**Product**
A heavy duty desktop stapler, pressed by hand, for thick stacks of paper.

**Who needs it and why**
Offices, schools and copy shops bind reports that an ordinary stapler can't pierce. Users stand or sit at a desk and press with one hand. Many of them are not strong.

**Goals and targets**
- Staples anything from 2 to 80 sheets of 80 g/m² paper. Eighty sheets stand about 8 mm high.
- Hand force: 170 N at most in a full stack. Take 300 N at the staple as the force needed.
- The distance from paper edge to staple can be set from 20 to 45 mm, can be read off, and stays as set.
- Holds at least 70 staples.
- Reloading: one opening movement, then lay the staples in and close. Nothing to pull back or hold open.
- Does not tip, wherever the hand presses on its intended place.
- Life: 50,000 strokes.

**Must fit**
- Trade staples of type 23: crown 13 mm outside, legs 8 to 12 mm, wire up to 0.7 mm along the strip.

**Limits**
- At rest, ready for use: 250 mm long, 60 mm wide, 160 mm high.
- Mass: 0.9 kg at most.

**Environment**
- Dry rooms, smooth desks, daily handling. It must not scratch the desk or slide about.

**Business**
- 100,000 a year.
- A middle-priced product: cost matters, but it must feel solid and last.
- Processes and suppliers are open.

The designer's answer:

## What a full stack asks for

I size for 90 sheets, 9 mm, to have some margin over 80. A 12 mm leg then leaves 3 mm to clinch. Paper needs a free gap above 9 mm, and the staple needs 300 N.

The other load case is the hand. If it presses with the full 170 N on a thin stack, the whole gain of the mechanism reaches the frame.

Below, x runs forward along the stapler and z up from the desk.

## Getting 300 N from 170 N

| Option | Result | Verdict |
|---|---|---|
| Plain lever, hinged at the rear | In 250 mm the hand can be about 202 mm from the hinge. With the staple at 113 mm the gain is 1.8: 167 N, plus about 8 N for the return spring | Over the limit. A magazine cut to just 70 staples gets under it, but leaves hardly any base ahead of the hand, and little for friction |
| Lever and toggle link on a driver arm | Gain 2.2 at the clinch in 90 sheets, with the hand only 160 mm from the top pin | Chosen, though it adds a lever, a link and pins |

The driver arm turns on a rear pin at x 34, z 38. The pressing lever turns on a top pin at x 27, z 57. A 26.4 mm link joins them and straightens as the lever goes down.

At the clinch in 90 sheets the link passes 27.3 mm from the top pin and 41.7 mm from the rear pin. The gain is (160 / 27.3) × (41.7 / 112.75) = 2.2, so 300 N takes 138 N at the pad. With springs and friction I estimate 148 N.

In two sheets the gain reaches 2.5 with centred pins. Play in the pivots lets the toggle straighten further, and I estimate 2.9. The toggle ends 1.6 mm short of dead centre, to leave room for that play.

## Clamp first, then drive

Magazine and arm share the rear pin. A lift spring under the magazine and a return spring between lid and arm set the sequence.

- The lift spring gives about 0.6 N·m about the pin at rest and 0.8 N·m when the nose is down.
- The return spring starts at 9.9 N × 94 mm = 0.93 N·m.

So the nose clamps the paper before the blade moves. The nose rises 14 mm above the anvil. The blade then travels 7.3° at 112.75 mm, or 14.4 mm, and ends just inside the nose.

The channel is 13.3 mm wide for a 13 mm staple. The chute is 0.85 mm deep: one 0.7 mm wire passes, two don't. The anvil's two clinch grooves slant by 10°, so long legs pass each other in thin stacks.

## A frame that does not bend open

With 170 N on the middle of the pad, up to 170 × 2.9 = 493 N presses on the anvil. The front feet push back with about 135 N. At the front rivet of the uprights (x 64) the deck carries 493 × 81.7 − 135 × 166 = 17.9 N·m.

- **Flat 2 mm plate:** 33.6 mm wide less a 4.1 mm hole, its modulus is 19.7 mm³. That gives about 910 MPa, far above the 355 MPa yield.
- **Same plate with a 10 mm flange down each side:** about 185 MPa by my estimate, and about 215 MPa with the guide's track sunk into it. With the hand at the pad's front edge it is about 250 MPa, still below yield. Chosen.

The uprights are a separate U-shaped bracket. Cut from the deck itself, they would leave a hole where it is bent hardest. The pins see 1.7 to 1.8 kN with the play taken up. Steel carries this whole loop; the mouldings carry only the hand and the stapler's reaction on the desk.

## Reloading in one movement

A drawer would need free desk beside the stapler and a second movement. Instead, the cover swings back 88° and takes arm and lid up by 65°. A draw link hung in the lid pulls the pusher back, which frees 56 mm, or 80 staples of 0.7 mm. The ends of its bar then rise into pockets at the end of the magazine's slots, where the feed spring holds the top open.

## Setting the margin

A guide slides 40 mm in a sunk track, with a 16 mm key in a slot to keep it square. A leaf spring under the deck holds it. With flat ends it would hold any setting, but by friction alone: 2 × 12 N × 0.15 on two faces, or 7 N, which a hard push passes. So its narrow ends click into notches coined every 5 mm. Sprung 2.3 mm at about 5.3 N/mm, each end presses 12 N as it lifts out. On flanks of 45°, with friction of 0.15, the two take 2 × 12 × 1.35 = 32 N. Ticks every 5 mm mark 20 to 50 mm.

## Pieces and processes at 100,000 a year

This volume pays for progressive dies and injection moulds.

| Pieces | Material | Process | What it asks of the shape |
|---|---|---|---|
| Deck, bracket, driver arm, link | S355, 2 and 1.5 mm | Progressive die; paint, zinc on the link | One thickness, bend radii, 0.2 mm play on pins |
| Lever | DC01, 2 mm | Progressive die, paint | Collars drawn for threads |
| Magazine, nose, rail, pusher | DC01, 0.5 to 1 mm | Progressive die; chrome, nickel on the pusher | Half-sheared pegs locate nose and rail for spot welding |
| Lid | 304, 0.8 mm | Progressive die, polish | Spring finger cut free from one wall |
| Draw link, guide leaf | Hard 301 strip | Stamped | Flat, or open bends |
| Blade | Spring steel, 0.5 mm | Stamped, hardened to 50 HRC | Bends of 4 thicknesses |
| Anvil | 16MnCr5 | Coined, case hardened to 60 HRC, chromed | Grooves coined before hardening |
| Pins, sleeve, sunk rivets | C10C | Cold headed, plated | Simple heads, rolled grooves |
| Feed rod | C10C wire | Cut, headed, zinc plated | Plain rod with one head |
| Coil springs | Spring steel | Coiled | A seat at each end |
| Cover, base shell, guide, nose cap | ABS | Moulded | Draft, even walls, thin ribs |
| Palm pad | TPE | Moulded | Plugs into the cover |
| Feet, label, crushing signs | Rubber, PET | Cut from adhesive sheet | Flat |

**Bought:** M3 × 6 screws with a locking patch, a 2.2 mm tapping screw, E-clips, M6 washers, and 3 and 4 mm rivets.

## Order of assembly

1. Rivet anvil and bracket to the deck. Fit guide, leaf and lift spring.
2. Weld nose and rail to the magazine. Add pusher, feed spring, rod and draw link.
3. Rivet link and blade to the arm. Add nose cap, return spring and lid.
4. Set magazine and arm in the bracket, spring the draw link into the lid, push in the rear pin and clip it.
5. Fit lever, washers, lever pins and their clips.
6. Screw on the base shell, and stick on feet and label.
7. Screw on the cover and stick a crushing sign on each side. The pad goes in last and hides the screws.

## Check against the brief

| Target | Verdict |
|---|---|
| 2 to 80 sheets | Gap of 14 mm takes 9 mm; piercing and clinch to be tested |
| Hand force 170 N | 138 N worked, 148 N estimated; to be tested |
| Margin 20 to 45 mm | Range met: 15 to 55 mm in steps of 5 mm, with ticks. Reading off: not met yet, as the ticks carry no figures in the model and must get them. Staying as set: 32 N worked; holding to be tested |
| 70 staples | Met: 80 |
| One-movement reload | Met by geometry; holding open to be tested |
| No tipping | Met for a press straight down, with room for a forward push: the pad's front edge stays within x 217, the feet reach 243. There 170 N × 26 mm + 7.7 N × about 130 mm = 5.4 N·m, which takes 75 N forward at 72 mm height to overcome. With feet that end at x 218, 14 N would do it. At the clinch in a full stack the edge stands higher, at x 213 and 96 mm: there 170 N × 30 mm + 1.0 N·m = 6.1 N·m, which 64 N forward overcomes. A forward push at that edge is to be tested. Sideways the pad ends 10 mm from the middle line and the feet 16 mm or more, so a press straight down doesn't tip it there either |
| 50,000 strokes | To be tested |
| 250 × 60 × 160 mm | Met: 248 × 52 × 141 mm at rest; pressed, the cover swings about 9 mm further out at the back |
| 0.9 kg | Met on an estimate of 0.79 kg |
| Type 23 staples | Met: channel 13.3 mm for the 13 mm crown, 12.2 mm from rail top to magazine floor for 12 mm legs, chute 0.85 mm for 0.7 mm wire |
| Desk not scratched, no sliding | Rubber feet; grip to be tested |
| Middle price | Not costed: pieces, tooling and assembly must be priced before release. Solid feel is to be judged on samples |

**Trade-offs and open points**
- A 70 mm strip of 100 staples must be broken to fit.
- The guide clicks in steps of 5 mm, at the cost of the settings in between, and a push of more than about 32 N still moves it.
- On a thin stack an edge without a step would bring the cover's front down to about 10 mm above the base. So ahead of the nose cap the edge steps up and leaves a finger 26 mm with the play taken up, where ISO 13854 asks for 25 mm. Further back it stays low, as it keeps fingers from between lever and arm at the sides. There its sides come close to the base, lowest behind the guide, so fingers must stay clear, and each side carries a crushing sign. The sign doesn't remove the hazard, which stays open: this edge must be reshaped or guarded before release.
- From the front a finger can still reach in over the nose cap, where lever and cap close from about 28 mm to 4 mm with the play taken up. Nothing guards this gap, so this point is open as well: it needs a guard or more room at the end of the stroke, and the label ahead of it must be printed with a crushing sign too.
- Over the whole stroke the gain is only about 2.1 with centred pins. The hand travels some 61 mm, and about 68 mm with the play taken up.

design.py (build123d, millimetres) builds the pieces and their assembly, and ends with product, the parts list, where each made piece names the folder of its shop programs. Its other words: bodies: what moves as one, the first standing still; joins: how the copies of a body hold; joints: a tree, each at 0 in the pose drawn; holds_by: the pair that keeps a setting, or hand, or load; stops: copies that meet at the end of a range; loops: pins that close a linkage; followers: pushed along until they touch; springs: their two ends; order: each copy with the way it comes from, and how far; show: about six seconds of the product at work; pushed: stays until it is moved on; bends: pressed aside as the other moves; limbs: a latch, tab or flap that bends as part of its piece; yearly: how many are made in a year; spec: the ratings, loads, sizes and flows of such a product. Part 1 of 2:

FILE: design.py
"""Heavy duty desktop stapler with a compound lever, for staples of type 23 and stacks of 90 sheets."""
from functools import cache
from math import acos, atan2, cos, degrees, radians, sin, sqrt, tan

from build123d import *


# Pivots and strokes
REAR_PIN, TOP_PIN = Vector(34, 0, 38), Vector(27, 0, 57)  # the top pin stands behind the open arm
PIN_D, PIN_HOLE, WASHER = 6, 6.2, (6.4, 12, 1.6)  # ISO 7089 M6 between lever and bracket
PIN_HEAD, CLIP_GROOVE, CLIP_T = (9, 2), 5, 0.7  # groove for an E-clip DIN 6799 5
MAG_TILT, LEVER_AT, LEVER_TILT = 2, (51, 0, 66), 18  # magazine and lever at rest
CLAMP, DRIVE = 7.3, 7.3  # nose down to the anvil; blade through the magazine
LOAD = 65  # lid and arm swung up for loading
ARM_TILT = MAG_TILT + DRIVE

# Toggle link: with the pins' play taken up it gains 2.0 at rest, 2.3 at the clinch in 90 sheets and 2.9 in two, and lifts the arm when the cover is raised
LINK_ON_LEVER, LINK_ON_ARM = (22, 4.5), (64, 17.5)  # the stroke ends 1.6 short of dead centre, of which the pins' play takes 0.75
LINK_HALF, LINK_TOP, LINK_EYE = 10.4, 8.3, 6.5
LINK_RIVET_D, LINK_HOLE, LINK_SINK, LINK_SUNK = 4, 4.1, 5.6, 0.1

# Base shell and feet
BASE_REAR, BASE_FRONT, BASE_HALF, BASE_REAR_HALF, BASE_STEP = 10.5, 246.5, 23.5, 19.5, (66, 88)  # reaches well ahead of the pad, against tipping
BASE_BOTTOM, BASE_CREASE, DECK_TOP, BASE_CORNER = 1, 10.5, 17.5, 3.8
BASE_WALL, BASE_FRONT_WALL, BASE_FLOOR, BASE_TUCK, BASE_DRAFT = 2.3, 3.7, 2.5, 8, 0.6
BASE_BACK_TOP, BASE_SCREWS, BASE_RIBS = 47, (25, 225), (53, 74, 142, 162, 182, 204)
FOOT, FOOT_R, FEET = (26, 10, 2), 3, [(x, way * y) for x, y in ((29, 11), (230, 15)) for way in (1, -1)]
SCREW_LENGTH, SCREW_HOLE, SCREW_WELL, COLLAR = 6, 3.4, 6.6, 1.3  # ISO 7045 M3 in tapped collars
BASE_SEAT = DECK_TOP - 0.2 - SCREW_LENGTH

# Deck, anvil and label
DECK_T, DECK_R, DECK_PLAY, DECK_ENDS = 2, 1.6, 0.4, (14, 242.1)
DECK_BOTTOM = DECK_TOP - 10  # its flanges follow the shell's walls from end to end, and carry the bracket's moment
TRACK_ENDS, TRACK_HALF, TRACK_R, TRACK_DEPTH = (34, 136), 8.5, 2, 3
TRACK_Z = DECK_TOP - TRACK_DEPTH
TICKS, TICK_Y, TICK, TICK_DEPTH = range(96, 127, 5), 4.8, (0.7, 4.6), 0.2  # margins of 50 to 20 mm
ANVIL_X, ANVIL, ANVIL_R, ANVIL_RIVET_Y = 145.7, (12.5, 36.5, 2), 1.5, 13.6
GROOVE_Y, GROOVE_R, GROOVE_BALL, GROOVE_DEPTH, GROOVE_SLANT = 3.9, 6.5, 4, 1.2, 10
ANVIL_WINDOW = (8.5, 17.5, 3)  # in the deck, for the backs of the pressed grooves
LEG_Y = 6.2  # a type 23 staple's legs land on the anvil's middle line, 0.5 either way from 2 to 90 sheets, and within 0.7 sideways
GROOVE_X = (GROOVE_Y - LEG_Y) * tan(radians(GROOVE_SLANT))
RIVET_D, RIVET_HOLE, RIVET_HEAD, RIVET_SINK, RIVET_TAIL = 3, 3.1, 5.4, 5.8, (4.5, 1.4)
LABEL_X, LABEL, LABEL_R = 206.5, (52, 31, 0.2), 3

# Paper guide
GUIDE_X, GUIDE_TRAVEL, GUIDE_LENGTH, SLOT_WIDTH = 85.5, 40, 11, 5
GUIDE_KEY = (-11.5, 4.5)  # long enough not to cock when one wing is pushed
GUIDE_INNER, GUIDE_STEP, GUIDE_HALF, GUIDE_HEIGHTS = 9.7, 12.7, 15.5, (3.2, 3.9, 16.5, 19.5)
GUIDE_BOSS, GUIDE_GUSSET, LEAF = 7.3, 2, (30, 13, 0.3)
LEAF_PRELOAD = 10  # degrees that each arm is bent further than it sits
LEAF_TIP, NOTCH, NOTCH_Y, NOTCH_PITCH = 2.8, (3.6, 3.2, 0.3), 13.9, 5  # the leaf's narrow ends click into notches under the deck

# Bracket with the two uprights
BRACKET_T, BRACKET_R, BRACKET_HALF, BRACKET_ENDS, BRACKET_SHELF = 2, 1.6, 10.4, (36.5, 71.5), 40
BRACKET_RIVETS, BRACKET_RIVET_D = (43, 64), 4
BRACKET_PAD, BRACKET_PAD_D, BRACKET_BEAD = 0.65, 10.4, (66.5, 29.5, 2, 15)

# Magazine, about the rear pin. The channel takes type 23 staples: crown 13, wire 0.7 x 0.55, legs to 12
CHANNEL, MAG_T, SMALL_R, MAG_BOTTOM, MAG_TOP = 13.3, 1, 0.5, -8, 13.5
MAG_HALF = CHANNEL / 2 + MAG_T
CHUTE_FRONT, CHUTE = 112.7, 0.85  # one thick staple passes, two thin ones don't
MAG_SLOT, DETENT = (100, 2.2, 9.4, 2.8), (102, 9.4, 4)
MAG_TAIL, LIFT_SEAT = (-17, 11.5), (30, 4, 1.3)
PEG, RAIL_PEGS, NOSE_PEGS = (2.5, 0.6), (18, 100), (108.5, (-3.3, 10))  # half-sheared pegs set rail and nose, and so the chute
THIN, NOSE_RETURN, NOSE_ARCH, TONGUE = 0.8, 6.5, (8, 0.5), 3.6
NOSE_LIP = (11, 25, 12.4)
LID_HALF, LID_LOW, LID_REAR, LID_FINGER, LID_DIMPLE = 6.5, 6.1, 21, (79, 111), (9.2, 1.6, 0.8)
RAIL_HALF, RAIL_TOP, RAIL_REAR, RAIL_TABS = 5.6, 5.2, 8, (5.2, 106.8)
ROD_D, ROD_LENGTH, ROD_HEAD = 3, 106, (5, 1.8)
PUSHER_T, PUSHER_HALF, PUSHER_ENDS, PUSHER_TRAVEL = 0.5, 6.4, (88, 112.1), 59  # its front brings the last staple under the blade
PUSHER_TOP, PUSHER_TAB = RAIL_TOP + 0.15 + PUSHER_T, (93.5, 12.5, 5.4)

# Draw link: hung in the lid, it runs in the magazine's long slots and draws the pusher back for a strip of 56
LONG_SLOT = (96.5, 7.9, 3.2)  # front end, height and width
DRAW_PIVOT, DRAW_LENGTH, DRAW_PRONG, DRAW_EAR, DRAW_HOLE = (49.5, 9.4), 45.5, (3.3, 5.4), 1.3, 1.7
PARK_Z, POCKET_TOP, POCKET_LEAN = 11.8, 13.2, 25  # the slots turn up and forward: there the feed spring holds the top open

# Driver arm and blade, about the rear pin
ARM_T, ARM_R, ARM_HALF, ARM_TOP, ARM_WEB = 1.5, 1.2, 12.1, 28, (74, 111)
SLEEVE_HALF = ARM_HALF - ARM_T
ARM_WINDOW = [(117.1, 17.5, 0.4), (118.05, 23.3, 0.6), (98.5, 22.6, 0.8), (98.5, 20.7, 0.8)]
ARM_FRONT = (117.9, 36.4, 46.6)  # its front edge, upright at rest: reach, and the cap's two heights
BLADE_T, BLADE_FACE, BLADE_HALF, BLADE_TIP, BLADE_SLOT = 0.5, 112.75, 6.4, -9.8, 3.8
BLADE_LEAN = 1  # its tip is sprung against the nose, and so takes the first staple only
BLADE_HEAD, BLADE_RIVETS, BLADE_LEAD = (13, 22.8, 5.5), (3.4, 17.6), (0.35, 1.5)
CAP_WALL, CAP_BULGE, CAP_R, CAP_HOOK = 1.6, 7, 20, (5.45, 5.1)

# Springs: wire, outside diameter, active coils, free length
LIFT_SPRING, FEED_SPRING = (1, 10, 6, 23), (0.45, 4.5, 75, 120)
RETURN_SPRING, RETURN_SEATS, SPRING_BOSS = (0.9, 12, 8, 41), (93.5, 95.5), (6.6, 3.8, 1.8, 1.4)
RETURN_TIP = RETURN_SPRING[1] / 2 * sin(radians(DRIVE) / 2)  # its end coils stand on their edges between lid and arm

# Lever, cover and pad, from LEVER_AT and along the lever
LEVER_T, LEVER_R, LEVER_HALF, LEVER_TOP, LEVER_ENDS = 2, 1.5, 14.3, 15.5, (-12, 160)  # with the pins' play taken up its web ends the stroke 3 above the arm
LEVER_LOBE = (15, -19, 15)  # tip and radius: it keeps each wall 5 or more over the arm's, from full stroke to wide open
COVER_SCREWS, COVER_SEAT, COVER_RIBS, COVER_BACK = (122, 150), LEVER_TOP + 2, (5, 45, 85, 137), -28
COVER_WALL, COVER_CROWN, COVER_FRONT, COVER_LEAN = 2.3, 1.3, 175.5, 12
COVER_SIDE, COVER_EDGE = (24.3, 0.016, 0.0175), (20.7, 0.017, 0.03)  # half width at the origin, its fall along and up
COVER_TOP_LINE = [(-63.5, -52), (-62, -28), (-58, -11), (-48.5, 3), (-25, 16), (8, 22), (60, 23.5), (110, 22), (150, 20), (185, 17.5)]
COVER_CREASE = [(-49, -52), (-48, -27), (-45.5, -12), (-37, 1), (-20, 8.3), (10, 12), (60, 11), (110, 7.5), (150, 3), (185, -2)]
COVER_RIM = [(-60.5, -12), (-60, -24.5), (-54.5, -36.5), (-44, -44), (-30, -47), (-6, -43.5), (12, -35), (38, -24), (73, -17), (113, -12.5), (150, -10.3), (182, -9.5)]
COVER_STEP = [(102, -30), (111, 0.4, 3), (190, 10.5), (190, -30)]  # cut away ahead of the nose cap: a finger keeps 25 or more above the deck, with the pins' play taken up
SIGN, SIGN_T, SIGN_AT = [(-10, -5.8, 1.5), (10, -5.8, 1.5), (0, 11.5, 1.5)], 0.2, (60, -4)  # crushing sign, on the flat of each side
HUMP_ENDS, HUMP_HALF, HUMP_TOP, HUMP_TILT = (105, 163.5), 11.5, 24, 1.5
PAD_MARGIN, PAD_RECESS, PAD_T = 1.2, 1.4, 2

UP = (Align.CENTER, Align.CENTER, Align.MIN)


def frame(at, tilt):
    """The place of a piece that is tilted nose up about a pin."""
    return Pos(at) * Rot(0, -tilt, 0)


def on(place, x, z):
    return (place * Pos(x, 0, z)).position


def seen_from(place, point):
    return (place.inverse() * Pos(point)).position


def heading(start, end):
    return degrees(atan2((end - start).Z, (end - start).X))


MAGAZINE, ARM, LEVER = frame(REAR_PIN, MAG_TILT), frame(REAR_PIN, ARM_TILT), frame(LEVER_AT, LEVER_TILT)
BLADE = frame(REAR_PIN, ARM_TILT + BLADE_LEAN)  # riveted to the arm, it leans back at rest
KNEE, LINK_END = on(LEVER, *LINK_ON_LEVER), on(ARM, *LINK_ON_ARM)
LINK, LINK_LENGTH = frame(KNEE, heading(KNEE, LINK_END)), (LINK_END - KNEE).length


def lever_swing(arm_swing):
    """How far the lever goes down while the arm goes down by that angle."""
    end = on(frame(REAR_PIN, ARM_TILT - arm_swing), *LINK_ON_ARM)
    crank, reach = (KNEE - TOP_PIN).length, (end - TOP_PIN).length
    return heading(TOP_PIN, KNEE) - heading(TOP_PIN, end) - degrees(acos((crank ** 2 + reach ** 2 - LINK_LENGTH ** 2) / (2 * crank * reach)))


def draw_link_ends(opened, z):
    """The draw link's pivot and its ears, in the magazine, while the lid is open by that angle and the ears are at height z."""
    pivot = on(Rot(0, -opened, 0), *DRAW_PIVOT)
    return pivot, Vector(pivot.X + sqrt(DRAW_LENGTH ** 2 - (pivot.Z - z) ** 2), 0, z)


DRAW_ENDS = draw_link_ends(0, LONG_SLOT[1])
DRAW_LINK = MAGAZINE * frame(DRAW_ENDS[0], heading(*DRAW_ENDS))


def outline(corners):
    """A face from corners (x, y) or (x, y, radius)."""
    clockwise = sum(a[0] * b[1] - a[1] * b[0] for a, b in zip(corners, corners[1:] + corners[:1])) < 0
    with BuildSketch() as sketch:
        Polygon(*[c[:2] for c in (corners[::-1] if clockwise else corners)], align=None)
        for x, y, radius in (c for c in corners if len(c) == 3):
            fillet(sketch.vertices().sort_by_distance((x, y, 0))[0], radius)
    return sketch.face()


def both_sides(corners):
    return corners + [(x, -y, *radius) for x, y, *radius in reversed(corners)]


def strip(path, t, radius):
    """The section of a bent sheet, from the corners of its middle line."""
    with BuildSketch() as sketch:
        for side in (Side.LEFT, Side.RIGHT):
            with BuildLine():
                FilletPolyline(*path, radius=radius + t / 2)
                offset(amount=t / 2, side=side)
            make_face()
    return sketch.sketch


def channel(side, half, web, t, radius):
    """A channel along x with that side view. The outer face of its web lies at z = web, and the walls point past z = 0."""
    with BuildPart() as part:
        with BuildSketch(Plane.YZ):
            with Locations((0, web - 100 * web / abs(web))):
                RectangleRounded(2 * half, 200, radius + t)
                RectangleRounded(2 * (half - t), 200 - 2 * t, radius, mode=Mode.SUBTRACT)
        extrude(amount=250, both=True)
        with BuildSketch(Plane.XZ):
            add(outline(side))
        extrude(amount=half + 1, both=True, mode=Mode.INTERSECT)
    return part.part


def tab(path, width, t, radius):
    """A tab bent from a web, by the corners (x, z) of its middle line."""
    with BuildPart() as part:
        with BuildSketch(Plane.XZ):
            add(strip(path, t, radius))
        extrude(amount=width / 2, both=True)
    return part.part


def emboss(face, length, width, radius, height, t):
    """Presses a flat-topped form with 45 degree walls out of the sheet, on the side of that face."""
    for depth, mode in ((0, Mode.ADD), (t, Mode.SUBTRACT)):
        with BuildPart() as form:
            with BuildSketch(face.offset(-depth)):
                if 2 * radius == length:
                    Circle(radius + height)
                else:
                    RectangleRounded(length + 2 * height, width + 2 * height, radius + height)
            extrude(amount=height, taper=45)
        add(form.part, mode=mode)


def collar(face, d, height, t):
    """Draws a collar round a hole, on the side of that face."""
    with Locations(face):
        Cylinder((d + t) / 2, height, align=UP)
        Cylinder(d / 2, 2 * (height + t), mode=Mode.SUBTRACT)


def halfshear(face, t):
    """Shears a peg half out of the sheet, on the side of that face."""
    d, height = PEG
    for depth, mode in ((0, Mode.ADD), (t, Mode.SUBTRACT)):
        with Locations(face.offset(-depth)):
            Cylinder(d / 2, height, align=UP, mode=mode)


def cross_holes(d, *places):
    with Locations([Pos(x, 0, z) * Rot(90, 0, 0) for x, z in places]):
        Cylinder(d / 2, 40, mode=Mode.SUBTRACT)


def looking(x, y, z, way):
    return Plane((x, y, z), x_dir=(1, 0, 0), z_dir=way)


def peg(x, z0, z1, d, mode=Mode.ADD, draft=1):
    """A round boss or core on the middle plane: d across at z0, narrowing toward z1."""
    with Locations(looking(x, 0, z0, (0, 0, z1 - z0))):
        Cone(d / 2, d / 2 - abs(z1 - z0) * tan(radians(draft)), abs(z1 - z0), align=UP, mode=mode)


def base_plan(inset, front_inset):
    rear, wide, narrow = BASE_REAR + inset, BASE_HALF - inset, BASE_REAR_HALF - inset
    corner = max(BASE_CORNER - inset, 1.4)
    return outline(both_sides([(rear, narrow, corner), (BASE_STEP[0], narrow, 100), (BASE_STEP[1], wide, 100), (BASE_FRONT - front_inset, wide, corner)]))


def base_body(wall, front_wall, bottom, draft, crease=BASE_CREASE):
    """The base shell as a solid, or the room inside it: widest at the crease, tucked in below."""
    top = BASE_BACK_TOP + 1
    with BuildPart() as body:
        for z, angle in ((bottom, BASE_TUCK), (crease, 0), (top, draft)):
            lean = abs(z - crease) * tan(radians(angle))
            with BuildSketch(Plane.XY.offset(z)):
                add(base_plan(wall + lean, front_wall + lean))
        loft(ruled=True)
        fillet(body.faces().sort_by(Axis.Z)[0].edges(), 1)
    return body.part


def make_base_shell():
    floor, under_deck = BASE_BOTTOM + BASE_FLOOR, DECK_TOP - DECK_T
    with BuildPart() as shell:
        add(base_body(0, 0, BASE_BOTTOM, BASE_DRAFT))
        with BuildSketch(Plane.XZ):  # the high back closes the cover's open end
            add(outline([(0, BASE_BACK_TOP), (18, BASE_BACK_TOP), (32, DECK_TOP, 8), (260, DECK_TOP), (260, 80), (0, 80)]))
        extrude(amount=30, both=True, mode=Mode.SUBTRACT)
        fillet(shell.edges().filter_by_position(Axis.Z, DECK_TOP - 0.01, DECK_TOP + 0.01).sort_by(Axis.X)[-1], 0.8)
        add(base_body(BASE_WALL, BASE_FRONT_WALL, floor, -BASE_DRAFT, DECK_BOTTOM), mode=Mode.SUBTRACT)
        for x in BASE_RIBS:
            top = TRACK_Z - DECK_T if x < TRACK_ENDS[1] else under_deck
            half = (BASE_REAR_HALF if x < BASE_STEP[1] else BASE_HALF) - BASE_WALL + 0.2
            for width, height in ((2 * TRACK_HALF, top), (2 * half, DECK_BOTTOM - 0.3)):
                with BuildSketch(Plane.XY.offset(floor)):
                    with Locations((x, 0)):
                        Rectangle(1.4, width)
                extrude(amount=height - floor, taper=0.6)
        for x in BASE_SCREWS:
            peg(x, floor, under_deck, SCREW_WELL + 3.6)
            peg(x, BASE_BOTTOM, BASE_SEAT, SCREW_WELL, Mode.SUBTRACT)
            peg(x, under_deck, under_deck - COLLAR - 0.3, 5.6, Mode.SUBTRACT)
            peg(x, BASE_SEAT, under_deck, SCREW_HOLE, Mode.SUBTRACT)
        with BuildSketch(Plane.XY.offset(BASE_BOTTOM)):
            with Locations(FEET):
                RectangleRounded(FOOT[0] + 0.6, FOOT[1] + 0.6, FOOT_R + 0.3)
        extrude(amount=FOOT[2] - BASE_BOTTOM, taper=3, mode=Mode.SUBTRACT)
    return shell.part


def make_foot():
    with BuildPart() as foot:
        with BuildSketch():
            RectangleRounded(*FOOT[:2], FOOT_R)
        extrude(amount=FOOT[2])
    return foot.part


def guide_slot():
    rear, front = GUIDE_KEY
    return outline(both_sides([(GUIDE_X + rear, SLOT_WIDTH / 2, 1), (GUIDE_X + GUIDE_TRAVEL + front, SLOT_WIDTH / 2, 1)]))


def deck_plan(inset, rear, front):
    narrow, wide = (half - BASE_WALL - DECK_PLAY - inset for half in (BASE_REAR_HALF, BASE_HALF))
    return outline(both_sides([(rear, narrow), (BASE_STEP[0], narrow, 100), (BASE_STEP[1], wide, 100), (front, wide)]))


def deck_body(inset):
    """The deck's channel as a long solid, or the room between its flanges."""
    with BuildPart() as body:
        with BuildSketch(Plane.XY.offset(DECK_TOP - inset)):
            add(deck_plan(inset, -20, 250))
        extrude(amount=-30)
        fillet(body.faces().sort_by(Axis.Z)[-1].edges().filter_by(Axis.Y, reverse=True), DECK_R + DECK_T - inset)
    return body.part


def make_deck():
    rear, front = DECK_ENDS
    with BuildPart() as deck:
        add(deck_body(0))
        add(deck_body(DECK_T), mode=Mode.SUBTRACT)
        with BuildSketch(Plane.XZ):
            add(outline([(rear, DECK_TOP), (front, DECK_TOP), (front, DECK_BOTTOM, 2), (rear, DECK_BOTTOM, 2)]))
        extrude(amount=BASE_HALF, both=True, mode=Mode.INTERSECT)
        emboss(looking(sum(TRACK_ENDS) / 2, 0, DECK_TOP - DECK_T, (0, 0, -1)), TRACK_ENDS[1] - TRACK_ENDS[0], 2 * TRACK_HALF, TRACK_R, TRACK_DEPTH, DECK_T)
        with BuildSketch(Plane.XY.offset(DECK_TOP)):
            add(guide_slot())
            with Locations([(x, 0) for x in BRACKET_RIVETS]):
                Circle(BRACKET_RIVET_D / 2 + 0.05)
            with Locations((ANVIL_X, ANVIL_RIVET_Y), (ANVIL_X, -ANVIL_RIVET_Y)):
                Circle(RIVET_HOLE / 2)
            with Locations((ANVIL_X, 0)):
                RectangleRounded(*ANVIL_WINDOW)
        extrude(amount=-10, mode=Mode.SUBTRACT)
        with BuildSketch(Plane.XY.offset(TRACK_Z)):
            with Locations([(x, y) for x in TICKS for y in (TICK_Y, -TICK_Y)]):
                Rectangle(*TICK)
        extrude(amount=-TICK_DEPTH, mode=Mode.SUBTRACT)
        with BuildSketch(Plane.XY.offset(DECK_TOP - DECK_T)):  # notches for the guide's leaf spring
            with Locations([(GUIDE_X + step, y) for step in range(0, GUIDE_TRAVEL + 1, NOTCH_PITCH) for y in (NOTCH_Y, -NOTCH_Y)]):
                Rectangle(*NOTCH[:2])
        extrude(amount=NOTCH[2], taper=45, mode=Mode.SUBTRACT)
        for x in BASE_SCREWS:
            collar(looking(x, 0, DECK_TOP - DECK_T, (0, 0, -1)), 3, COLLAR, DECK_T)
    return deck.part


def make_label():
    with BuildPart() as label:
        with BuildSketch():
            RectangleRounded(*LABEL[:2], LABEL_R)
        extrude(amount=LABEL[2])
    return label.part


def clinch_grooves(wall=0):
    """The two grooves as solids, or their backs beyond that wall. They are slanted, so that long legs pass each other."""
    with BuildPart() as grooves:
        for way in (1, -1):
            with Locations(Pos(way * GROOVE_X, way * GROOVE_Y, ANVIL[2] - GROOVE_DEPTH + GROOVE_R) * Rot(0, 0, -GROOVE_SLANT) * Rot(0, -90, 0)):
                Torus(GROOVE_R - GROOVE_BALL / 2, GROOVE_BALL / 2 + wall)
        split(bisect_by=Plane.XY.offset(ANVIL[2] - wall), keep=Keep.BOTTOM)
    return grooves.part

def make_anvil():
    with BuildPart() as anvil:
        with BuildSketch():
            RectangleRounded(*ANVIL[:2], ANVIL_R)
        extrude(amount=ANVIL[2])
        with Locations((0, ANVIL_RIVET_Y, ANVIL[2]), (0, -ANVIL_RIVET_Y, ANVIL[2])):
            CounterSinkHole(RIVET_HOLE / 2, RIVET_SINK / 2, counter_sink_angle=90)
        add(clinch_grooves(ANVIL[2]))
        add(clinch_grooves(), mode=Mode.SUBTRACT)
    return anvil.part


def rivet_profile(tail):
    """The anvil rivet from the deck's underside: its countersunk head, then the corners of that tail."""
    top = DECK_T + ANVIL[2] - 0.05
    cone = DECK_T + ANVIL[2] - (RIVET_SINK - RIVET_HEAD) / 2
    return [(0, top), (RIVET_HEAD / 2, top), (RIVET_HEAD / 2, cone), (RIVET_D / 2, cone - (RIVET_HEAD - RIVET_D) / 2), *tail]


def turned(profile):
    with BuildPart() as part:
        with BuildSketch(Plane.XZ):
            add(outline(profile))
        revolve(axis=Axis.Z)
    return part.part


def make_anvil_rivet():
    d, high = RIVET_TAIL
    return turned(rivet_profile([(RIVET_D / 2, 0), (d / 2, 0), (d / 2, -high, 0.6), (0, -high)]))

def make_guide():
    sole, lip, step, top = GUIDE_HEIGHTS
    with BuildPart() as guide:
        with BuildSketch(Plane.XY.offset(sole)):
            Rectangle(GUIDE_LENGTH, 2 * (TRACK_HALF + sole - 0.4))
        with BuildSketch():
            Rectangle(GUIDE_LENGTH - 0.2, 2 * (TRACK_HALF - 0.4))
        loft()
        for inner, height, radius in ((GUIDE_INNER, step, 0.5), (GUIDE_STEP, top, 1)):
            with BuildPart(mode=Mode.PRIVATE) as wing:
                with BuildSketch(Plane.XY.offset(sole)):
                    with Locations((0, (inner + GUIDE_HALF) / 2)):
                        RectangleRounded(GUIDE_LENGTH, GUIDE_HALF - inner, 1.2)
                extrude(amount=height - sole, taper=0.5)
                fillet(wing.faces().sort_by(Axis.Z)[-1].edges(), radius * 0.9)
            add([wing.part, wing.part.mirror(Plane.XZ)])
        with BuildSketch(Plane.XY.offset(sole)):
            with Locations((GUIDE_LENGTH / 2 - 1, 0)):
                Rectangle(2, 2 * GUIDE_INNER + 3)
            Circle(2.8)
        extrude(amount=lip - sole, taper=3)
        with BuildSketch(Plane.YZ):  # gussets at the inner feet of the wings
            add([outline([(way * (GUIDE_INNER - GUIDE_GUSSET), sole), (way * (GUIDE_INNER + 0.5), sole), (way * (GUIDE_INNER + 0.5), sole + GUIDE_GUSSET + 0.5)]) for way in (1, -1)])
        extrude(amount=GUIDE_LENGTH / 2 - 1.3, both=True)
        with Locations([(x, y, top) for x in (-3.3, -1.1, 1.1, 3.3) for y in (GUIDE_HALF, -GUIDE_HALF)]):  # finger ribs
            Cone(0.55, 0.75, top - sole, align=(Align.CENTER, Align.CENTER, Align.MAX), mode=Mode.SUBTRACT)
        add(guide_cores(), mode=Mode.SUBTRACT)
        with BuildSketch() as key:  # key and boss
            add(outline(both_sides([(x, SLOT_WIDTH / 2 - 0.15, 1) for x in GUIDE_KEY])))
        extrude(amount=-1.8)
        extrude(key.sketch, amount=sole, taper=-0.6)
        with BuildSketch(Plane.XY.offset(-1.8)):
            with Locations((GUIDE_KEY[0] / 2 - 1, 0)):
                SlotOverall(6.6, 1.8)
        extrude(amount=sole, taper=1, mode=Mode.SUBTRACT)
        peg(0, -1.8, -GUIDE_BOSS, SLOT_WIDTH - 0.4, draft=0.6)
        peg(0, -GUIDE_BOSS, lip, 1.8, Mode.SUBTRACT, 0.55)
    return guide.part


def guide_cores():
    sole, _, step, _ = GUIDE_HEIGHTS
    with BuildPart() as cores:
        with BuildSketch(Plane.XY.offset(sole)):
            with Locations([(0, side * (GUIDE_INNER + GUIDE_HALF) / 2) for side in (1, -1)]):
                RectangleRounded(GUIDE_LENGTH - 3.6, 2.2, 0.8)
        extrude(amount=step - sole - 2.5, taper=1)
    return cores.part


def make_guide_leaf():  # clicks into the notches under the deck, on both sides of the track
    length, width, t = LEAF
    rise = GUIDE_BOSS + TRACK_DEPTH - DECK_T + NOTCH[2] - t / 2
    taper = [(2, width / 2 + 0.6), (length / 2 - 3, LEAF_TIP / 2), (length / 2 + 1, LEAF_TIP / 2)]
    half = [(3, -t / 2), (length / 2 - 2, rise), (length / 2, rise)]
    with BuildPart() as leaf:
        add(tab([(-x, z) for x, z in reversed(half)] + half, width, t, 2))
        with BuildSketch(Plane.XY.offset(-1)):
            add(outline(both_sides([(-x, y) for x, y in reversed(taper)] + taper)))
        extrude(amount=20, mode=Mode.INTERSECT)
        Hole(1.2)
    return leaf.part


def make_bracket():
    rear, front = BRACKET_ENDS
    x, z, width, length = BRACKET_BEAD
    back, top = TOP_PIN.X - 7.5, TOP_PIN.Z + 7.5
    with BuildPart() as bracket:
        side = [(rear, TRACK_Z), (front, TRACK_Z), (front, BRACKET_SHELF, 2.5), (63, BRACKET_SHELF, 2), (TOP_PIN.X + 4, top, 7), (back, top, 7),
                (back, 50, 20), (REAR_PIN.X - 9, 29, 6), (rear - 3, 20, 2), (rear, 20, 1)]
        add(channel([(a, b - TRACK_Z - 1, *r) for a, b, *r in side], BRACKET_HALF, -1, BRACKET_T, BRACKET_R).moved(Pos(0, 0, TRACK_Z + 1)))
        for way in (1, -1):  # beads and pads guide the magazine
            inner = way * (BRACKET_T - BRACKET_HALF)
            emboss(looking(x, inner, z, (0, way, 0)), width, length, 0.9, BRACKET_PAD, BRACKET_T)
            emboss(looking(REAR_PIN.X, inner, REAR_PIN.Z, (0, way, 0)), BRACKET_PAD_D, BRACKET_PAD_D, BRACKET_PAD_D / 2, BRACKET_PAD, BRACKET_T)
        cross_holes(PIN_HOLE, (REAR_PIN.X, REAR_PIN.Z), (TOP_PIN.X, TOP_PIN.Z))
        with Locations([(x, 0, TRACK_Z + BRACKET_T) for x in BRACKET_RIVETS]):
            Hole(BRACKET_RIVET_D / 2 + 0.05)
    return bracket.part


def long_slot():
    """The side view of the draw link's slot and its pocket."""
    (front, z, width), lean = LONG_SLOT, tan(radians(POCKET_LEAN))
    edge = lambda height: draw_link_ends(LOAD, PARK_Z)[1].X + 0.65 * DRAW_EAR + (height - PARK_Z) * lean
    sill, lintel, pocket = z - width / 2, z + width / 2, 2 * DRAW_EAR
    return outline([(front, sill, 0.5), (front, lintel, 0.5), (edge(lintel), lintel, 0.4), (edge(POCKET_TOP), POCKET_TOP, 0.4),
                    (edge(POCKET_TOP) - pocket, POCKET_TOP, 0.6), (edge(sill) - pocket, sill, 0.6)])


def make_magazine():
    end, bent, floor = CHUTE_FRONT - CHUTE, MAG_BOTTOM + MAG_T + SMALL_R, MAG_BOTTOM + MAG_T / 2
    tail_x, tail_width = MAG_TAIL
    tail_z = (DECK_TOP - REAR_PIN.Z - tail_x * sin(radians(MAG_TILT))) / cos(radians(MAG_TILT))
    with BuildPart() as magazine:
        add(channel([(tail_x + 1.8, MAG_BOTTOM), (end, MAG_BOTTOM), (end, bent + 0.5), (CHUTE_FRONT - 0.4, bent + 0.5), (CHUTE_FRONT - 0.4, MAG_TOP, 0.5),
                     (50, MAG_TOP, 4), (39, MAG_TOP + 2, 15), (28, MAG_TOP, 4), (3, MAG_TOP, 4), (tail_x + 1.8, -3, 2)], MAG_HALF, MAG_BOTTOM, MAG_T, SMALL_R))
        add(tab([(tail_x + 3, floor), (tail_x + MAG_T / 2, floor), (tail_x + MAG_T / 2, tail_z)], tail_width, MAG_T, SMALL_R))  # stands on the deck at rest
        for x in RAIL_PEGS:
            halfshear(looking(x, 0, MAG_BOTTOM + MAG_T, (0, 0, 1)), MAG_T)
        for z in NOSE_PEGS[1]:
            halfshear(looking(NOSE_PEGS[0], MAG_HALF, z, (0, 1, 0)), MAG_T)
        cross_holes(PIN_HOLE, (0, 0))
        cross_holes(DETENT[2], DETENT[:2])
        with BuildSketch(Plane.XZ):
            add(long_slot())
            with Locations(MAG_SLOT[:2]):
                RectangleRounded(*MAG_SLOT[2:], 1)
        extrude(amount=MAG_HALF, both=True, mode=Mode.SUBTRACT)
        with Locations([(MAG_SLOT[0], way * (MAG_HALF - 0.5), MAG_BOTTOM + 0.5) for way in (1, -1)]):  # openings along the corners
            Box(MAG_SLOT[2], 2.2, 2.2, mode=Mode.SUBTRACT)
        collar(looking(LIFT_SEAT[0], 0, MAG_BOTTOM, (0, 0, -1)), *LIFT_SEAT[1:], MAG_T)
    return magazine.part


def make_nose():
    front, side, rear = CHUTE_FRONT + THIN / 2, MAG_HALF + THIN / 2, CHUTE_FRONT + THIN - NOSE_RETURN
    root, flare, width = NOSE_LIP
    lip = Pos(front, 0, root) * Rot(0, flare, 0)
    up_to = lambda z: (z - root - THIN / 2 * sin(radians(flare))) / cos(radians(flare))
    tip = on(lip, 0, up_to(MAG_TOP))
    with BuildPart() as nose:
        with BuildSketch(Plane.XY.offset(MAG_BOTTOM)):
            add(strip(both_sides([(rear, side), (front, side)]), THIN, 0.4))
        extrude(amount=MAG_TOP - MAG_BOTTOM)
        with BuildSketch(Plane.XZ):
            add(outline([(rear + 2.5, MAG_BOTTOM), (front + 1, MAG_BOTTOM), (front + 1, MAG_TOP), (rear, MAG_TOP, 1), (rear, MAG_BOTTOM + 2)]))
        extrude(amount=2 * side, both=True, mode=Mode.INTERSECT)
        with Locations((front, 0, MAG_BOTTOM)):
            Box(2, NOSE_ARCH[0], 2 * NOSE_ARCH[1], mode=Mode.SUBTRACT)
        with Locations((front, 0, root - 0.6)):
            Box(THIN, width + 2 * THIN, 5, align=UP, mode=Mode.SUBTRACT)
        add(tab([(front, root - 2), (front, root), (tip.X, tip.Z)], width, THIN, 0.4))
        with Locations(lip * Pos(0, 0, up_to(MAG_TOP - THIN))):  # seat of the lid's tongue
            Box(2, TONGUE + 0.6, 2, align=UP, mode=Mode.SUBTRACT)
        with BuildSketch(Plane.XZ):  # forks that stop on the far wall's pegs
            with Locations([(NOSE_PEGS[0] - 2.05, z) for z in NOSE_PEGS[1]]):
                SlotCenterToCenter(4, PEG[0] + 0.1)
        extrude(amount=-2 * MAG_HALF, mode=Mode.SUBTRACT)
    return nose.part


def make_rail():
    low, end = MAG_BOTTOM + MAG_T, CHUTE_FRONT - CHUTE
    rear, front = RAIL_TABS[0] + THIN / 2, RAIL_TABS[1] - THIN / 2
    stop, free = PUSHER_ENDS[0] - PUSHER_TRAVEL, low + 2 * THIN + 0.4
    with BuildPart() as rail:
        add(channel([(RAIL_REAR, low), (front - 2, low), (front - 2, free + 0.2, 0.4), (end, free + 0.2, 0.4), (end, RAIL_TOP, 0.2), (stop, RAIL_TOP), (stop, LID_LOW - 0.1),
                     (stop - 5, LID_LOW - 0.1, 1), (stop - 16, free + 1, 2), (RAIL_REAR, free + 1, 0.5)], RAIL_HALF, low, THIN, THIN))
        add(tab([(rear, 3.6), (rear, low + THIN / 2), (front, low + THIN / 2), (front, 3.6)], 7, THIN, THIN))
        with Locations(Rot(0, 90, 0)):
            Cylinder(ROD_D / 2 + 0.1, 250, mode=Mode.SUBTRACT)
        with BuildSketch(Plane.XY.offset(low)):
            with Locations((RAIL_PEGS[0], 0)):
                SlotCenterToCenter(1, PEG[0] + 0.1)
            with Locations((RAIL_PEGS[1], 0)):
                Circle(PEG[0] / 2 + 0.05)
        extrude(amount=THIN, mode=Mode.SUBTRACT)
    return rail.part


def make_pusher():
    """A saddle on the rail. The feed spring presses its front tab, which rides on the rod; the draw link catches its upright tab."""
    (rear, front), (x, high, width) = PUSHER_ENDS, PUSHER_TAB
    top, middle, face = PUSHER_TOP, PUSHER_TOP - PUSHER_T / 2, RAIL_TABS[1] - THIN - PUSHER_T / 2
    with BuildPart() as pusher:
        add(channel([(rear, top), (face - 1.5, top), (face - 1.5, top - 1.2, 0.3), (front - 0.6, top - 1.2), (front, top - 2.4), (front, -6, 0.5), (rear, -6, 1)],
                    PUSHER_HALF, top, PUSHER_T, 0.4))
        with Locations((x + 1.2, 0, middle)):
            Box(x - rear + 2, width + 1.2, 2 * PUSHER_T, align=(Align.MAX, Align.CENTER, Align.CENTER), mode=Mode.SUBTRACT)
        add(tab([(x, high), (x, middle), (face, middle), (face, -3.5)], width, PUSHER_T, 0.4))
        with Locations(Pos(face, 0, 0) * Rot(0, 90, 0)):
            Cylinder(ROD_D / 2 + 0.15, 2 * PUSHER_T, mode=Mode.SUBTRACT)
    return pusher.part


def make_draw_link():
    """A flat fork. Its bar is twisted into the magazine's slots, and its prongs spring into the lid's holes."""
    (inner, outer), ear, bar = DRAW_PRONG, DRAW_EAR / 2, DRAW_LENGTH
    with BuildPart() as link:
        with BuildSketch():
            add(outline(both_sides([(bar + ear, MAG_HALF + 0.6), (bar - ear, MAG_HALF + 0.6), (bar - ear, outer, 0.4), (ear, outer, 0.25), (ear, LID_HALF),
                                    (-ear, LID_HALF), (-ear, inner, 1), (bar - ear, inner, 0.5)])))
        extrude(amount=THIN / 2, both=True)
    return link.part


def make_feed_rod():  # its head is shut in between rail and rear pin
    d, high = ROD_HEAD
    return turned([(0, 0), (d / 2, 0), (d / 2, high), (ROD_D / 2, high), (ROD_D / 2, ROD_LENGTH), (0, ROD_LENGTH)])


def make_lid():
    flat, free, (root, tip) = LID_HALF - 2 * THIN, MAG_TOP - 2 * THIN - 0.4, LID_FINGER
    with BuildPart() as lid:
        add(channel([(LID_REAR, MAG_TOP), (tip, MAG_TOP), (tip, LID_LOW, 1), (LID_REAR + 2, LID_LOW, 3), (2, -5.5, 5.4),
                     (-5.5, -5.5, 5.4), (-5.5, 4, 5), (LID_REAR, free, 0.5)], LID_HALF, MAG_TOP, THIN, THIN))
        with BuildSketch(Plane.XY.offset(MAG_TOP - THIN)):
            add(outline(both_sides([(tip - 1, flat), (tip, flat), (tip, TONGUE / 2, 0.4), (CHUTE_FRONT + 2 * THIN, TONGUE / 2, 0.5)])))
        extrude(amount=THIN)
        with BuildSketch(Plane.XZ.offset(flat)):  # a slit frees a spring finger
            add(outline([(root, free, 0.5), (tip, free), (tip, MAG_TOP), (root, MAG_TOP)]))
        extrude(amount=LID_HALF, mode=Mode.SUBTRACT)
        z, d, height = LID_DIMPLE
        emboss(looking(DETENT[0], -LID_HALF, z, (0, -1, 0)), d, d, d / 2, height, THIN)  # clicks into the magazine's round hole
        emboss(looking(RETURN_SEATS[0], 0, MAG_TOP, (0, 0, 1)), *SPRING_BOSS, THIN)
        cross_holes(PIN_HOLE, (0, 0))
        cross_holes(DRAW_HOLE, DRAW_PIVOT)
        with BuildSketch(Plane.XZ):  # notches over the draw link's ears
            with Locations((DRAW_ENDS[1].X, LID_LOW)):
                RectangleRounded(DRAW_EAR + 1.5, 2 * (LONG_SLOT[1] + LONG_SLOT[2] / 2 - LID_LOW), 0.6)
        extrude(amount=LID_HALF, both=True, mode=Mode.SUBTRACT)
    return lid.part


def blade_height(z, raised):
    """Where the blade, raised by that angle, crosses the magazine's height z."""
    angle = radians(raised + BLADE_LEAN)
    return (z - BLADE_FACE * sin(angle)) / cos(angle)


def make_arm():
    neck = seen_from(frame(REAR_PIN, ARM_TILT + LOAD), TOP_PIN).Z - WASHER[1] / 2  # meets the top pin's washers when open
    free, middle = ARM_TOP - ARM_T - ARM_R - 0.3, ARM_TOP - ARM_T / 2
    upright = lambda z: (ARM_FRONT[0] / cos(radians(ARM_TILT)) + z * tan(radians(ARM_TILT)), z)
    blade = Rot(0, -BLADE_LEAN, 0)
    tab_end = on(blade, BLADE_FACE + ARM_T / 2, blade_height(MAG_TOP, 0))  # lands on the nose
    tab_root = (tab_end.X - (middle - tab_end.Z) * tan(radians(BLADE_LEAN)), middle)
    with BuildPart() as arm:
        add(channel([(ARM_WEB[0], ARM_TOP), (ARM_WEB[1], ARM_TOP), (ARM_WEB[1], free, 0.8), (*upright(free), 1), (*upright(13.5), 4), (80, 3.6, 60), (43, 0.7, 12),
                     (34, -5, 20), (-7, -7, 6), (-7, neck, 6), (21, neck, 8), (54, free, 15), (ARM_WEB[0], free, 0.8)], ARM_HALF, ARM_TOP, ARM_T, ARM_R))
        with BuildSketch(Plane.XZ):
            add(outline(ARM_WINDOW))
        extrude(amount=ARM_HALF, both=True, mode=Mode.SUBTRACT)
        add(tab([(ARM_WEB[1] - 1, middle), tab_root, (tab_end.X, tab_end.Z)], 2 * (ARM_HALF - ARM_T - ARM_R), ARM_T, ARM_R))
        emboss(looking(RETURN_SEATS[1], 0, ARM_TOP - ARM_T, (0, 0, -1)), *SPRING_BOSS, ARM_T)
        cross_holes(PIN_HOLE, (0, 0))
        with Locations([looking(LINK_ON_ARM[0], way * ARM_HALF, LINK_ON_ARM[1], (0, way, 0)) for way in (1, -1)]):
            CounterSinkHole(LINK_HOLE / 2, LINK_SINK / 2, 2 * ARM_T, 90)
        with Locations([blade * place for place in blade_rivets()]):
            Cylinder(RIVET_HOLE / 2, 2 * ARM_T, mode=Mode.SUBTRACT)
    return arm.part


def make_link():
    free, rear, front = LINK_TOP - ARM_T - ARM_R - 0.3, -LINK_EYE, LINK_LENGTH + LINK_EYE
    with BuildPart() as link:
        add(channel([(0, LINK_TOP), (LINK_LENGTH, LINK_TOP), (LINK_LENGTH, free, 0.8), (front, free, 5), (front, -LINK_EYE, 6),
                     (rear, -LINK_EYE, 6), (rear, free, 5), (0, free, 0.8)], LINK_HALF, LINK_TOP, ARM_T, ARM_R))
        cross_holes(PIN_HOLE, (0, 0), (LINK_LENGTH, 0))
    return link.part


def make_link_sleeve():  # the link turns on it, and the rivet draws the arm's walls tight against its ends
    with BuildPart() as sleeve:
        Cylinder(PIN_D / 2, 2 * SLEEVE_HALF)
        Hole(LINK_HOLE / 2)
    return sleeve.part


def link_rivet_profile(tail):
    """The link's rivet about its middle: the countersunk head, then the corners of that tail."""
    end = LINK_SUNK - ARM_HALF
    return [(0, end), (LINK_SINK / 2 - LINK_SUNK, end), (LINK_RIVET_D / 2, (LINK_SINK - LINK_RIVET_D) / 2 - ARM_HALF), *tail]


def make_link_rivet():  # sunk at both ends, as the lever's walls pass over them
    return turned(link_rivet_profile([(r, -z) for r, z in reversed(link_rivet_profile([]))]))


def blade_rivets():
    return [Pos(BLADE_FACE + ARM_T, way * BLADE_RIVETS[0], BLADE_RIVETS[1]) * Rot(0, 90, 0) for way in (1, -1)]


def make_blade():
    low, top, wing = BLADE_HEAD
    middle, side, radius = BLADE_FACE - BLADE_T / 2, ARM_HALF - ARM_T - 0.2 - BLADE_T / 2, 4 * BLADE_T
    catch, clear = blade_height(MAG_TOP - THIN, DRIVE), blade_height(MAG_TOP + 1, 0)  # the slot's lower end meets the lid's tongue at rest
    with BuildPart() as blade:
        with BuildSketch(Plane.XY.offset(low)):  # wings centre the head in the arm
            add(strip(both_sides([(BLADE_FACE - wing, side), (middle, side)]), BLADE_T, radius))
        extrude(amount=top - low)
        fillet(blade.edges().filter_by(Axis.Y).group_by(Axis.X)[0], 2)
        with BuildSketch(Plane.YZ.offset(BLADE_FACE - BLADE_T)):
            edge = [(BLADE_HALF, low), (BLADE_HALF, BLADE_TIP + BLADE_LEAD[1]), (BLADE_HALF - BLADE_LEAD[0], BLADE_TIP)]
            add(outline(edge + [(-y, z) for y, z in reversed(edge)]))
        extrude(amount=BLADE_T)
        with BuildSketch(Plane.YZ.offset(BLADE_FACE - BLADE_T)):
            with Locations((0, (clear + catch) / 2)):
                RectangleRounded(BLADE_SLOT, clear - catch, 0.35)
        extrude(amount=BLADE_T, mode=Mode.SUBTRACT)
        with Locations(blade_rivets()):
            Cylinder(RIVET_HOLE / 2, 6, mode=Mode.SUBTRACT)
    return blade.part


def cap_body(wall):
    """The nose cap as a solid, or the room inside its wall."""
    with BuildPart() as body:
        for z in (-wall, ARM_FRONT[2] - ARM_FRONT[1] - wall):
            inset = wall + z * tan(radians(0.8))
            with BuildSketch(Plane.XY.offset(z)) as plan:
                with Locations((CAP_BULGE - CAP_R, 0)):
                    Circle(CAP_R - inset)
                with Locations((z * tan(radians(4 if wall else 0.6)) - 6 * wall, 0)):
                    Rectangle(30, 2 * (ARM_HALF - 0.2 - 1.5 * wall - z * tan(radians(3 if wall else 0.8))), align=(Align.MIN, Align.CENTER), mode=Mode.INTERSECT)
                fillet(plan.vertices().filter_by_position(Axis.X, 1, CAP_BULGE - CAP_WALL - 1), 2.4 - wall)
        loft()
    return body.part

def make_cap():
    inner, (reach, high) = ARM_HALF - ARM_T - 0.05, CAP_HOOK
    hook = [(1, inner), (-reach, inner), (-reach, inner + 0.5), (-reach - 0.4, inner + 0.5), (-reach - 1.8, inner - 0.15), (-reach - 1.8, 8), (1, 8)]
    with BuildPart() as cap:
        add(cap_body(0))
        with BuildSketch():  # hooks that catch in the arm's windows
            add([outline([(x, way * y) for x, y in hook]) for way in (1, -1)])
        extrude(amount=high, taper=0.5)
        add(cap_body(CAP_WALL), mode=Mode.SUBTRACT)
    return cap.part


def make_lever():
    (rear, front), pin = LEVER_ENDS, seen_from(LEVER, TOP_PIN)
    free, eye = LEVER_TOP - LEVER_T - LEVER_R - 0.4, 8
    with BuildPart() as lever:
        add(channel([(rear, LEVER_TOP), (front, LEVER_TOP), (front, LEVER_TOP - 8, 3), (40, -8, 20), LEVER_LOBE, (pin.X + 2, pin.Z - eye - 2, 7),
                     (pin.X - eye, pin.Z - eye / 2, 7), (pin.X - eye, pin.Z + eye - 2, 7), (rear, free, 1)], LEVER_HALF, LEVER_TOP, LEVER_T, LEVER_R))
        cross_holes(PIN_HOLE, (pin.X, pin.Z), LINK_ON_LEVER)
        for x in COVER_SCREWS:
            collar(looking(x, 0, LEVER_TOP - LEVER_T, (0, 0, -1)), 3, COLLAR, LEVER_T)
    return lever.part


def pin_groove(half):
    return 2 * half + 0.4, 2 * half + 0.45 + CLIP_T

def pin_profile(half, grooved=True):
    """A headed pin through a channel of that half width; its head bears at z = 0."""
    r, (first, second), (d, high) = PIN_D / 2, pin_groove(half), PIN_HEAD
    end = first + 3
    slot = [(r, first), (CLIP_GROOVE / 2, first), (CLIP_GROOVE / 2, second), (r, second)]
    return [(0, -high), (d / 2 - 0.4, -high), (d / 2, 0.4 - high), (d / 2, 0), (r, 0), *(slot if grooved else []), (r, end - 0.5), (r - 0.5, end), (0, end)]


def make_rear_pin():
    return turned(pin_profile(ARM_HALF))


def make_lever_pin():
    return turned(pin_profile(LEVER_HALF))


def cover_section(line, width, inset, rise=0):
    """A side view of the cover, laid on the plane of that half width and set in by inset."""
    half, along, up = width
    curve = Edge.make_spline([Vector(x, 0, z) for x, z in line], parameters=list(range(len(line))))
    points = [Vector(x, 0, z) for x, z in line]
    points = [p + Vector(0, 1, 0).cross(curve.tangent_at(p)) * (inset - rise) for p in points]
    points += [Vector(points[-1].X, 0, -60), Vector(points[0].X, 0, -60)]
    points = [Vector(p.X, half - along * p.X - up * p.Z, p.Z) for p in points]
    return Face(Wire([Edge.make_spline(points[:-2], parameters=list(range(len(line)))), *Wire.make_polygon([*points[-3:], points[0]], close=False).edges()]))


def hump_plane(depth):
    return Plane(frame((HUMP_ENDS[0], 0, HUMP_TOP), HUMP_TILT)).offset(-depth)


def hump_plan(inset):
    half = HUMP_HALF - inset
    return outline(both_sides([(inset, half, HUMP_HALF - 1 - inset), (HUMP_ENDS[1] - HUMP_ENDS[0] - inset, half, 5 - inset)]))


@cache
def cover_body(inset):
    """The cover as a solid, or the room inside its wall."""
    side = cover_section(COVER_CREASE, (COVER_SIDE[0] - inset, *COVER_SIDE[1:]), 0.2 * inset)
    edge = cover_section(COVER_TOP_LINE, (COVER_EDGE[0] - 0.7 * inset, *COVER_EDGE[1:]), inset)
    crown = cover_section(COVER_TOP_LINE, (0, 0, 0), inset, COVER_CROWN)
    with BuildPart() as body:
        loft([edge, crown, edge.mirror(Plane.XZ)])
        loft([edge, side])
        loft([edge.mirror(Plane.XZ), side.mirror(Plane.XZ)])
        for depth, spread in ((0, 0), (1.5, 1.9), (8, 5.5)):
            with BuildSketch(hump_plane(depth + inset + (PAD_RECESS if inset else 0))):
                add(hump_plan(0.5 * inset - spread))
        loft()
        with BuildPart(mode=Mode.INTERSECT):  # the leaning front and its round corners
            for z, half in ((-62, 22.2), (0, 21.1), (32, 15)):
                front = COVER_FRONT - inset - (z + 10) * tan(radians(COVER_LEAN))
                with BuildSketch(Plane.XY.offset(z)) as plan:
                    with BuildLine():
                        Polyline((front - 2, half - inset), (-80, half + 40), (-80, -half - 40), (front - 2, inset - half))
                        ThreePointArc((front - 2, half - inset), (front, 0), (front - 2, inset - half))
                    make_face()
                    fillet(plan.vertices().group_by(Axis.X)[-1], 5.5 - inset)
            loft(ruled=True)
    return body.part


def under_rim(lift=0):
    """All that lies below the cover's lower edge."""
    rim = [(x, z + lift) for x, z in COVER_RIM]
    with BuildPart() as under:
        with BuildSketch(Plane.XZ):
            with BuildLine():
                Spline(*rim)
                Polyline(rim[-1], (230, rim[-1][1]), (230, -90), (-110, -90), (-110, rim[0][1]), rim[0])
            make_face()
            add(outline(COVER_STEP))
        extrude(amount=70, both=True)
    return under.part


def cover_opening():
    """The open back, where the cover passes over the base."""
    with BuildPart() as opening:
        with BuildSketch(Plane.XY.offset(25)):
            with Locations((COVER_BACK - 25, 0)):
                RectangleRounded(50, 2 * BASE_REAR_HALF + 0.4, 2)
        extrude(amount=80, dir=(0, 0, -1), taper=-1)
    return opening.part


def make_cover():
    with BuildPart() as ribs:  # saddles on the lever
        with BuildSketch(Plane.XY.offset(26)):
            with Locations([(x, 0) for x in COVER_RIBS]):
                Rectangle(1.4, 60)
        extrude(amount=26 - LEVER_TOP + 7, dir=(0, 0, -1), taper=0.5)
        with BuildSketch(Plane.XY.offset(LEVER_TOP)):
            Rectangle(400, 2 * LEVER_HALF + 0.2)
        extrude(amount=10, dir=(0, 0, -1), taper=-1, mode=Mode.SUBTRACT)
        for x in COVER_SCREWS:
            peg(x, 26, LEVER_TOP, SCREW_WELL + 3.6)
    with BuildPart() as cover:
        add(cover_body(0))
        add(cover_body(COVER_WALL) - ribs.part, mode=Mode.SUBTRACT)
        add([under_rim(), cover_opening()], mode=Mode.SUBTRACT)
        with BuildSketch(hump_plane(PAD_RECESS)):
            add(hump_plan(PAD_MARGIN))
        extrude(amount=3, taper=-4, mode=Mode.SUBTRACT)
        for x in COVER_SCREWS:  # under the pad
            peg(x, 26, COVER_SEAT, SCREW_WELL, Mode.SUBTRACT, 0.5)
            peg(x, COVER_SEAT, LEVER_TOP, SCREW_HOLE, Mode.SUBTRACT)
    return cover.part


def make_pad():
    with BuildPart() as pad:
        with BuildSketch(hump_plane(PAD_RECESS)):
            add(hump_plan(PAD_MARGIN + 0.2))
        extrude(amount=PAD_T, taper=4)
        fillet(pad.faces().sort_by(Axis.Z)[-1].edges(), 0.6)
        for x in COVER_SCREWS:  # hollow plugs whose barbs grip the screw wells
            floor = HUMP_TOP - PAD_RECESS + (x - HUMP_ENDS[0]) * tan(radians(HUMP_TILT))
            peg(x, floor + 0.5, floor - 1.6, SCREW_WELL - 0.1, draft=0.5)
            peg(x, floor - 1.3, floor - 3, SCREW_WELL + 0.4, draft=12)
            peg(x, floor - 3, floor - 0.2, SCREW_WELL - 2.8, Mode.SUBTRACT)
    return pad.part


def make_sign():
    with BuildPart() as sign:
        with BuildSketch():
            add(outline(SIGN))
        extrude(amount=SIGN_T)
    return sign.part


def sign_place(way):
    """The place of the crushing sign on that side of the cover."""
    (half, along, up), (x, z) = COVER_SIDE, SIGN_AT
    return LEVER * Location(Plane((x, way * (half - along * x - up * z), z), x_dir=(-way, along, 0), z_dir=(along, way, up)))


SPRINGS = {  # sizes, and the two seats
    "Lift spring": (LIFT_SPRING, Vector(BRACKET_RIVETS[1], 0, TRACK_Z + BRACKET_T), on(MAGAZINE, LIFT_SEAT[0], MAG_BOTTOM)),
    "Return spring": (RETURN_SPRING, on(MAGAZINE, RETURN_SEATS[0], MAG_TOP + RETURN_TIP), on(ARM, RETURN_SEATS[1], ARM_TOP - ARM_T - RETURN_TIP)),
    "Feed spring": (FEED_SPRING, on(MAGAZINE, RAIL_TABS[0] + THIN, 0), on(MAGAZINE, RAIL_TABS[1] - THIN - PUSHER_T, 0)),
}


def coil(name):
    (wire, outer, _, _), start, end = SPRINGS[name]
    with BuildPart() as spring:
        Cylinder(outer / 2, (end - start).length, align=UP)
        Hole(outer / 2 - wire)
    return spring.part


def seated(name):
    _, start, end = SPRINGS[name]
    return Location(Plane(start, z_dir=end - start))


def make_lift_spring():
    return coil("Lift spring")


def make_return_spring():
    return coil("Return spring")


def make_feed_spring():
    return coil("Feed spring")


def make_screw(d, length, head, high):
    return turned([(0, high), (head / 2, high, 0.55 * high), (head / 2, 0), (d / 2, 0), (d / 2, -length), (0, -length)])


def make_rivet(d, grip):
    r, high = 0.875 * d, 0.6 * d
    ball = (r ** 2 + high ** 2) / (2 * high)
    with BuildPart() as rivet:
        with BuildSketch(Plane.XZ):
            with BuildLine():
                RadiusArc((0, high), (r, 0), ball)
                Polyline((r, 0), (d / 2, 0), (d / 2, -grip), (r, -grip))
                RadiusArc((r, -grip), (0, -grip - high), ball)
                Line((0, -grip - high), (0, high))
            make_face()
        revolve(axis=Axis.Z)
    return rivet.part


def make_clip():
    with BuildPart() as clip:
        with BuildSketch():
            Circle(5.5)
            Circle(CLIP_GROOVE / 2, mode=Mode.SUBTRACT)
            Rectangle(6, 4.1, align=(Align.MIN, Align.CENTER), mode=Mode.SUBTRACT)
        extrude(amount=CLIP_T)
    return clip.part


def make_washer():
    bore, outside, t = WASHER
    with BuildPart() as washer:
        Cylinder(outside / 2, t, align=UP)
        Hole(bore / 2)
    return washer.part


def across(at, y):
    """The place of a pin or clip whose axis points to +y."""
    return Pos(at + Vector(0, y, 0)) * Rot(-90, 0, 0)
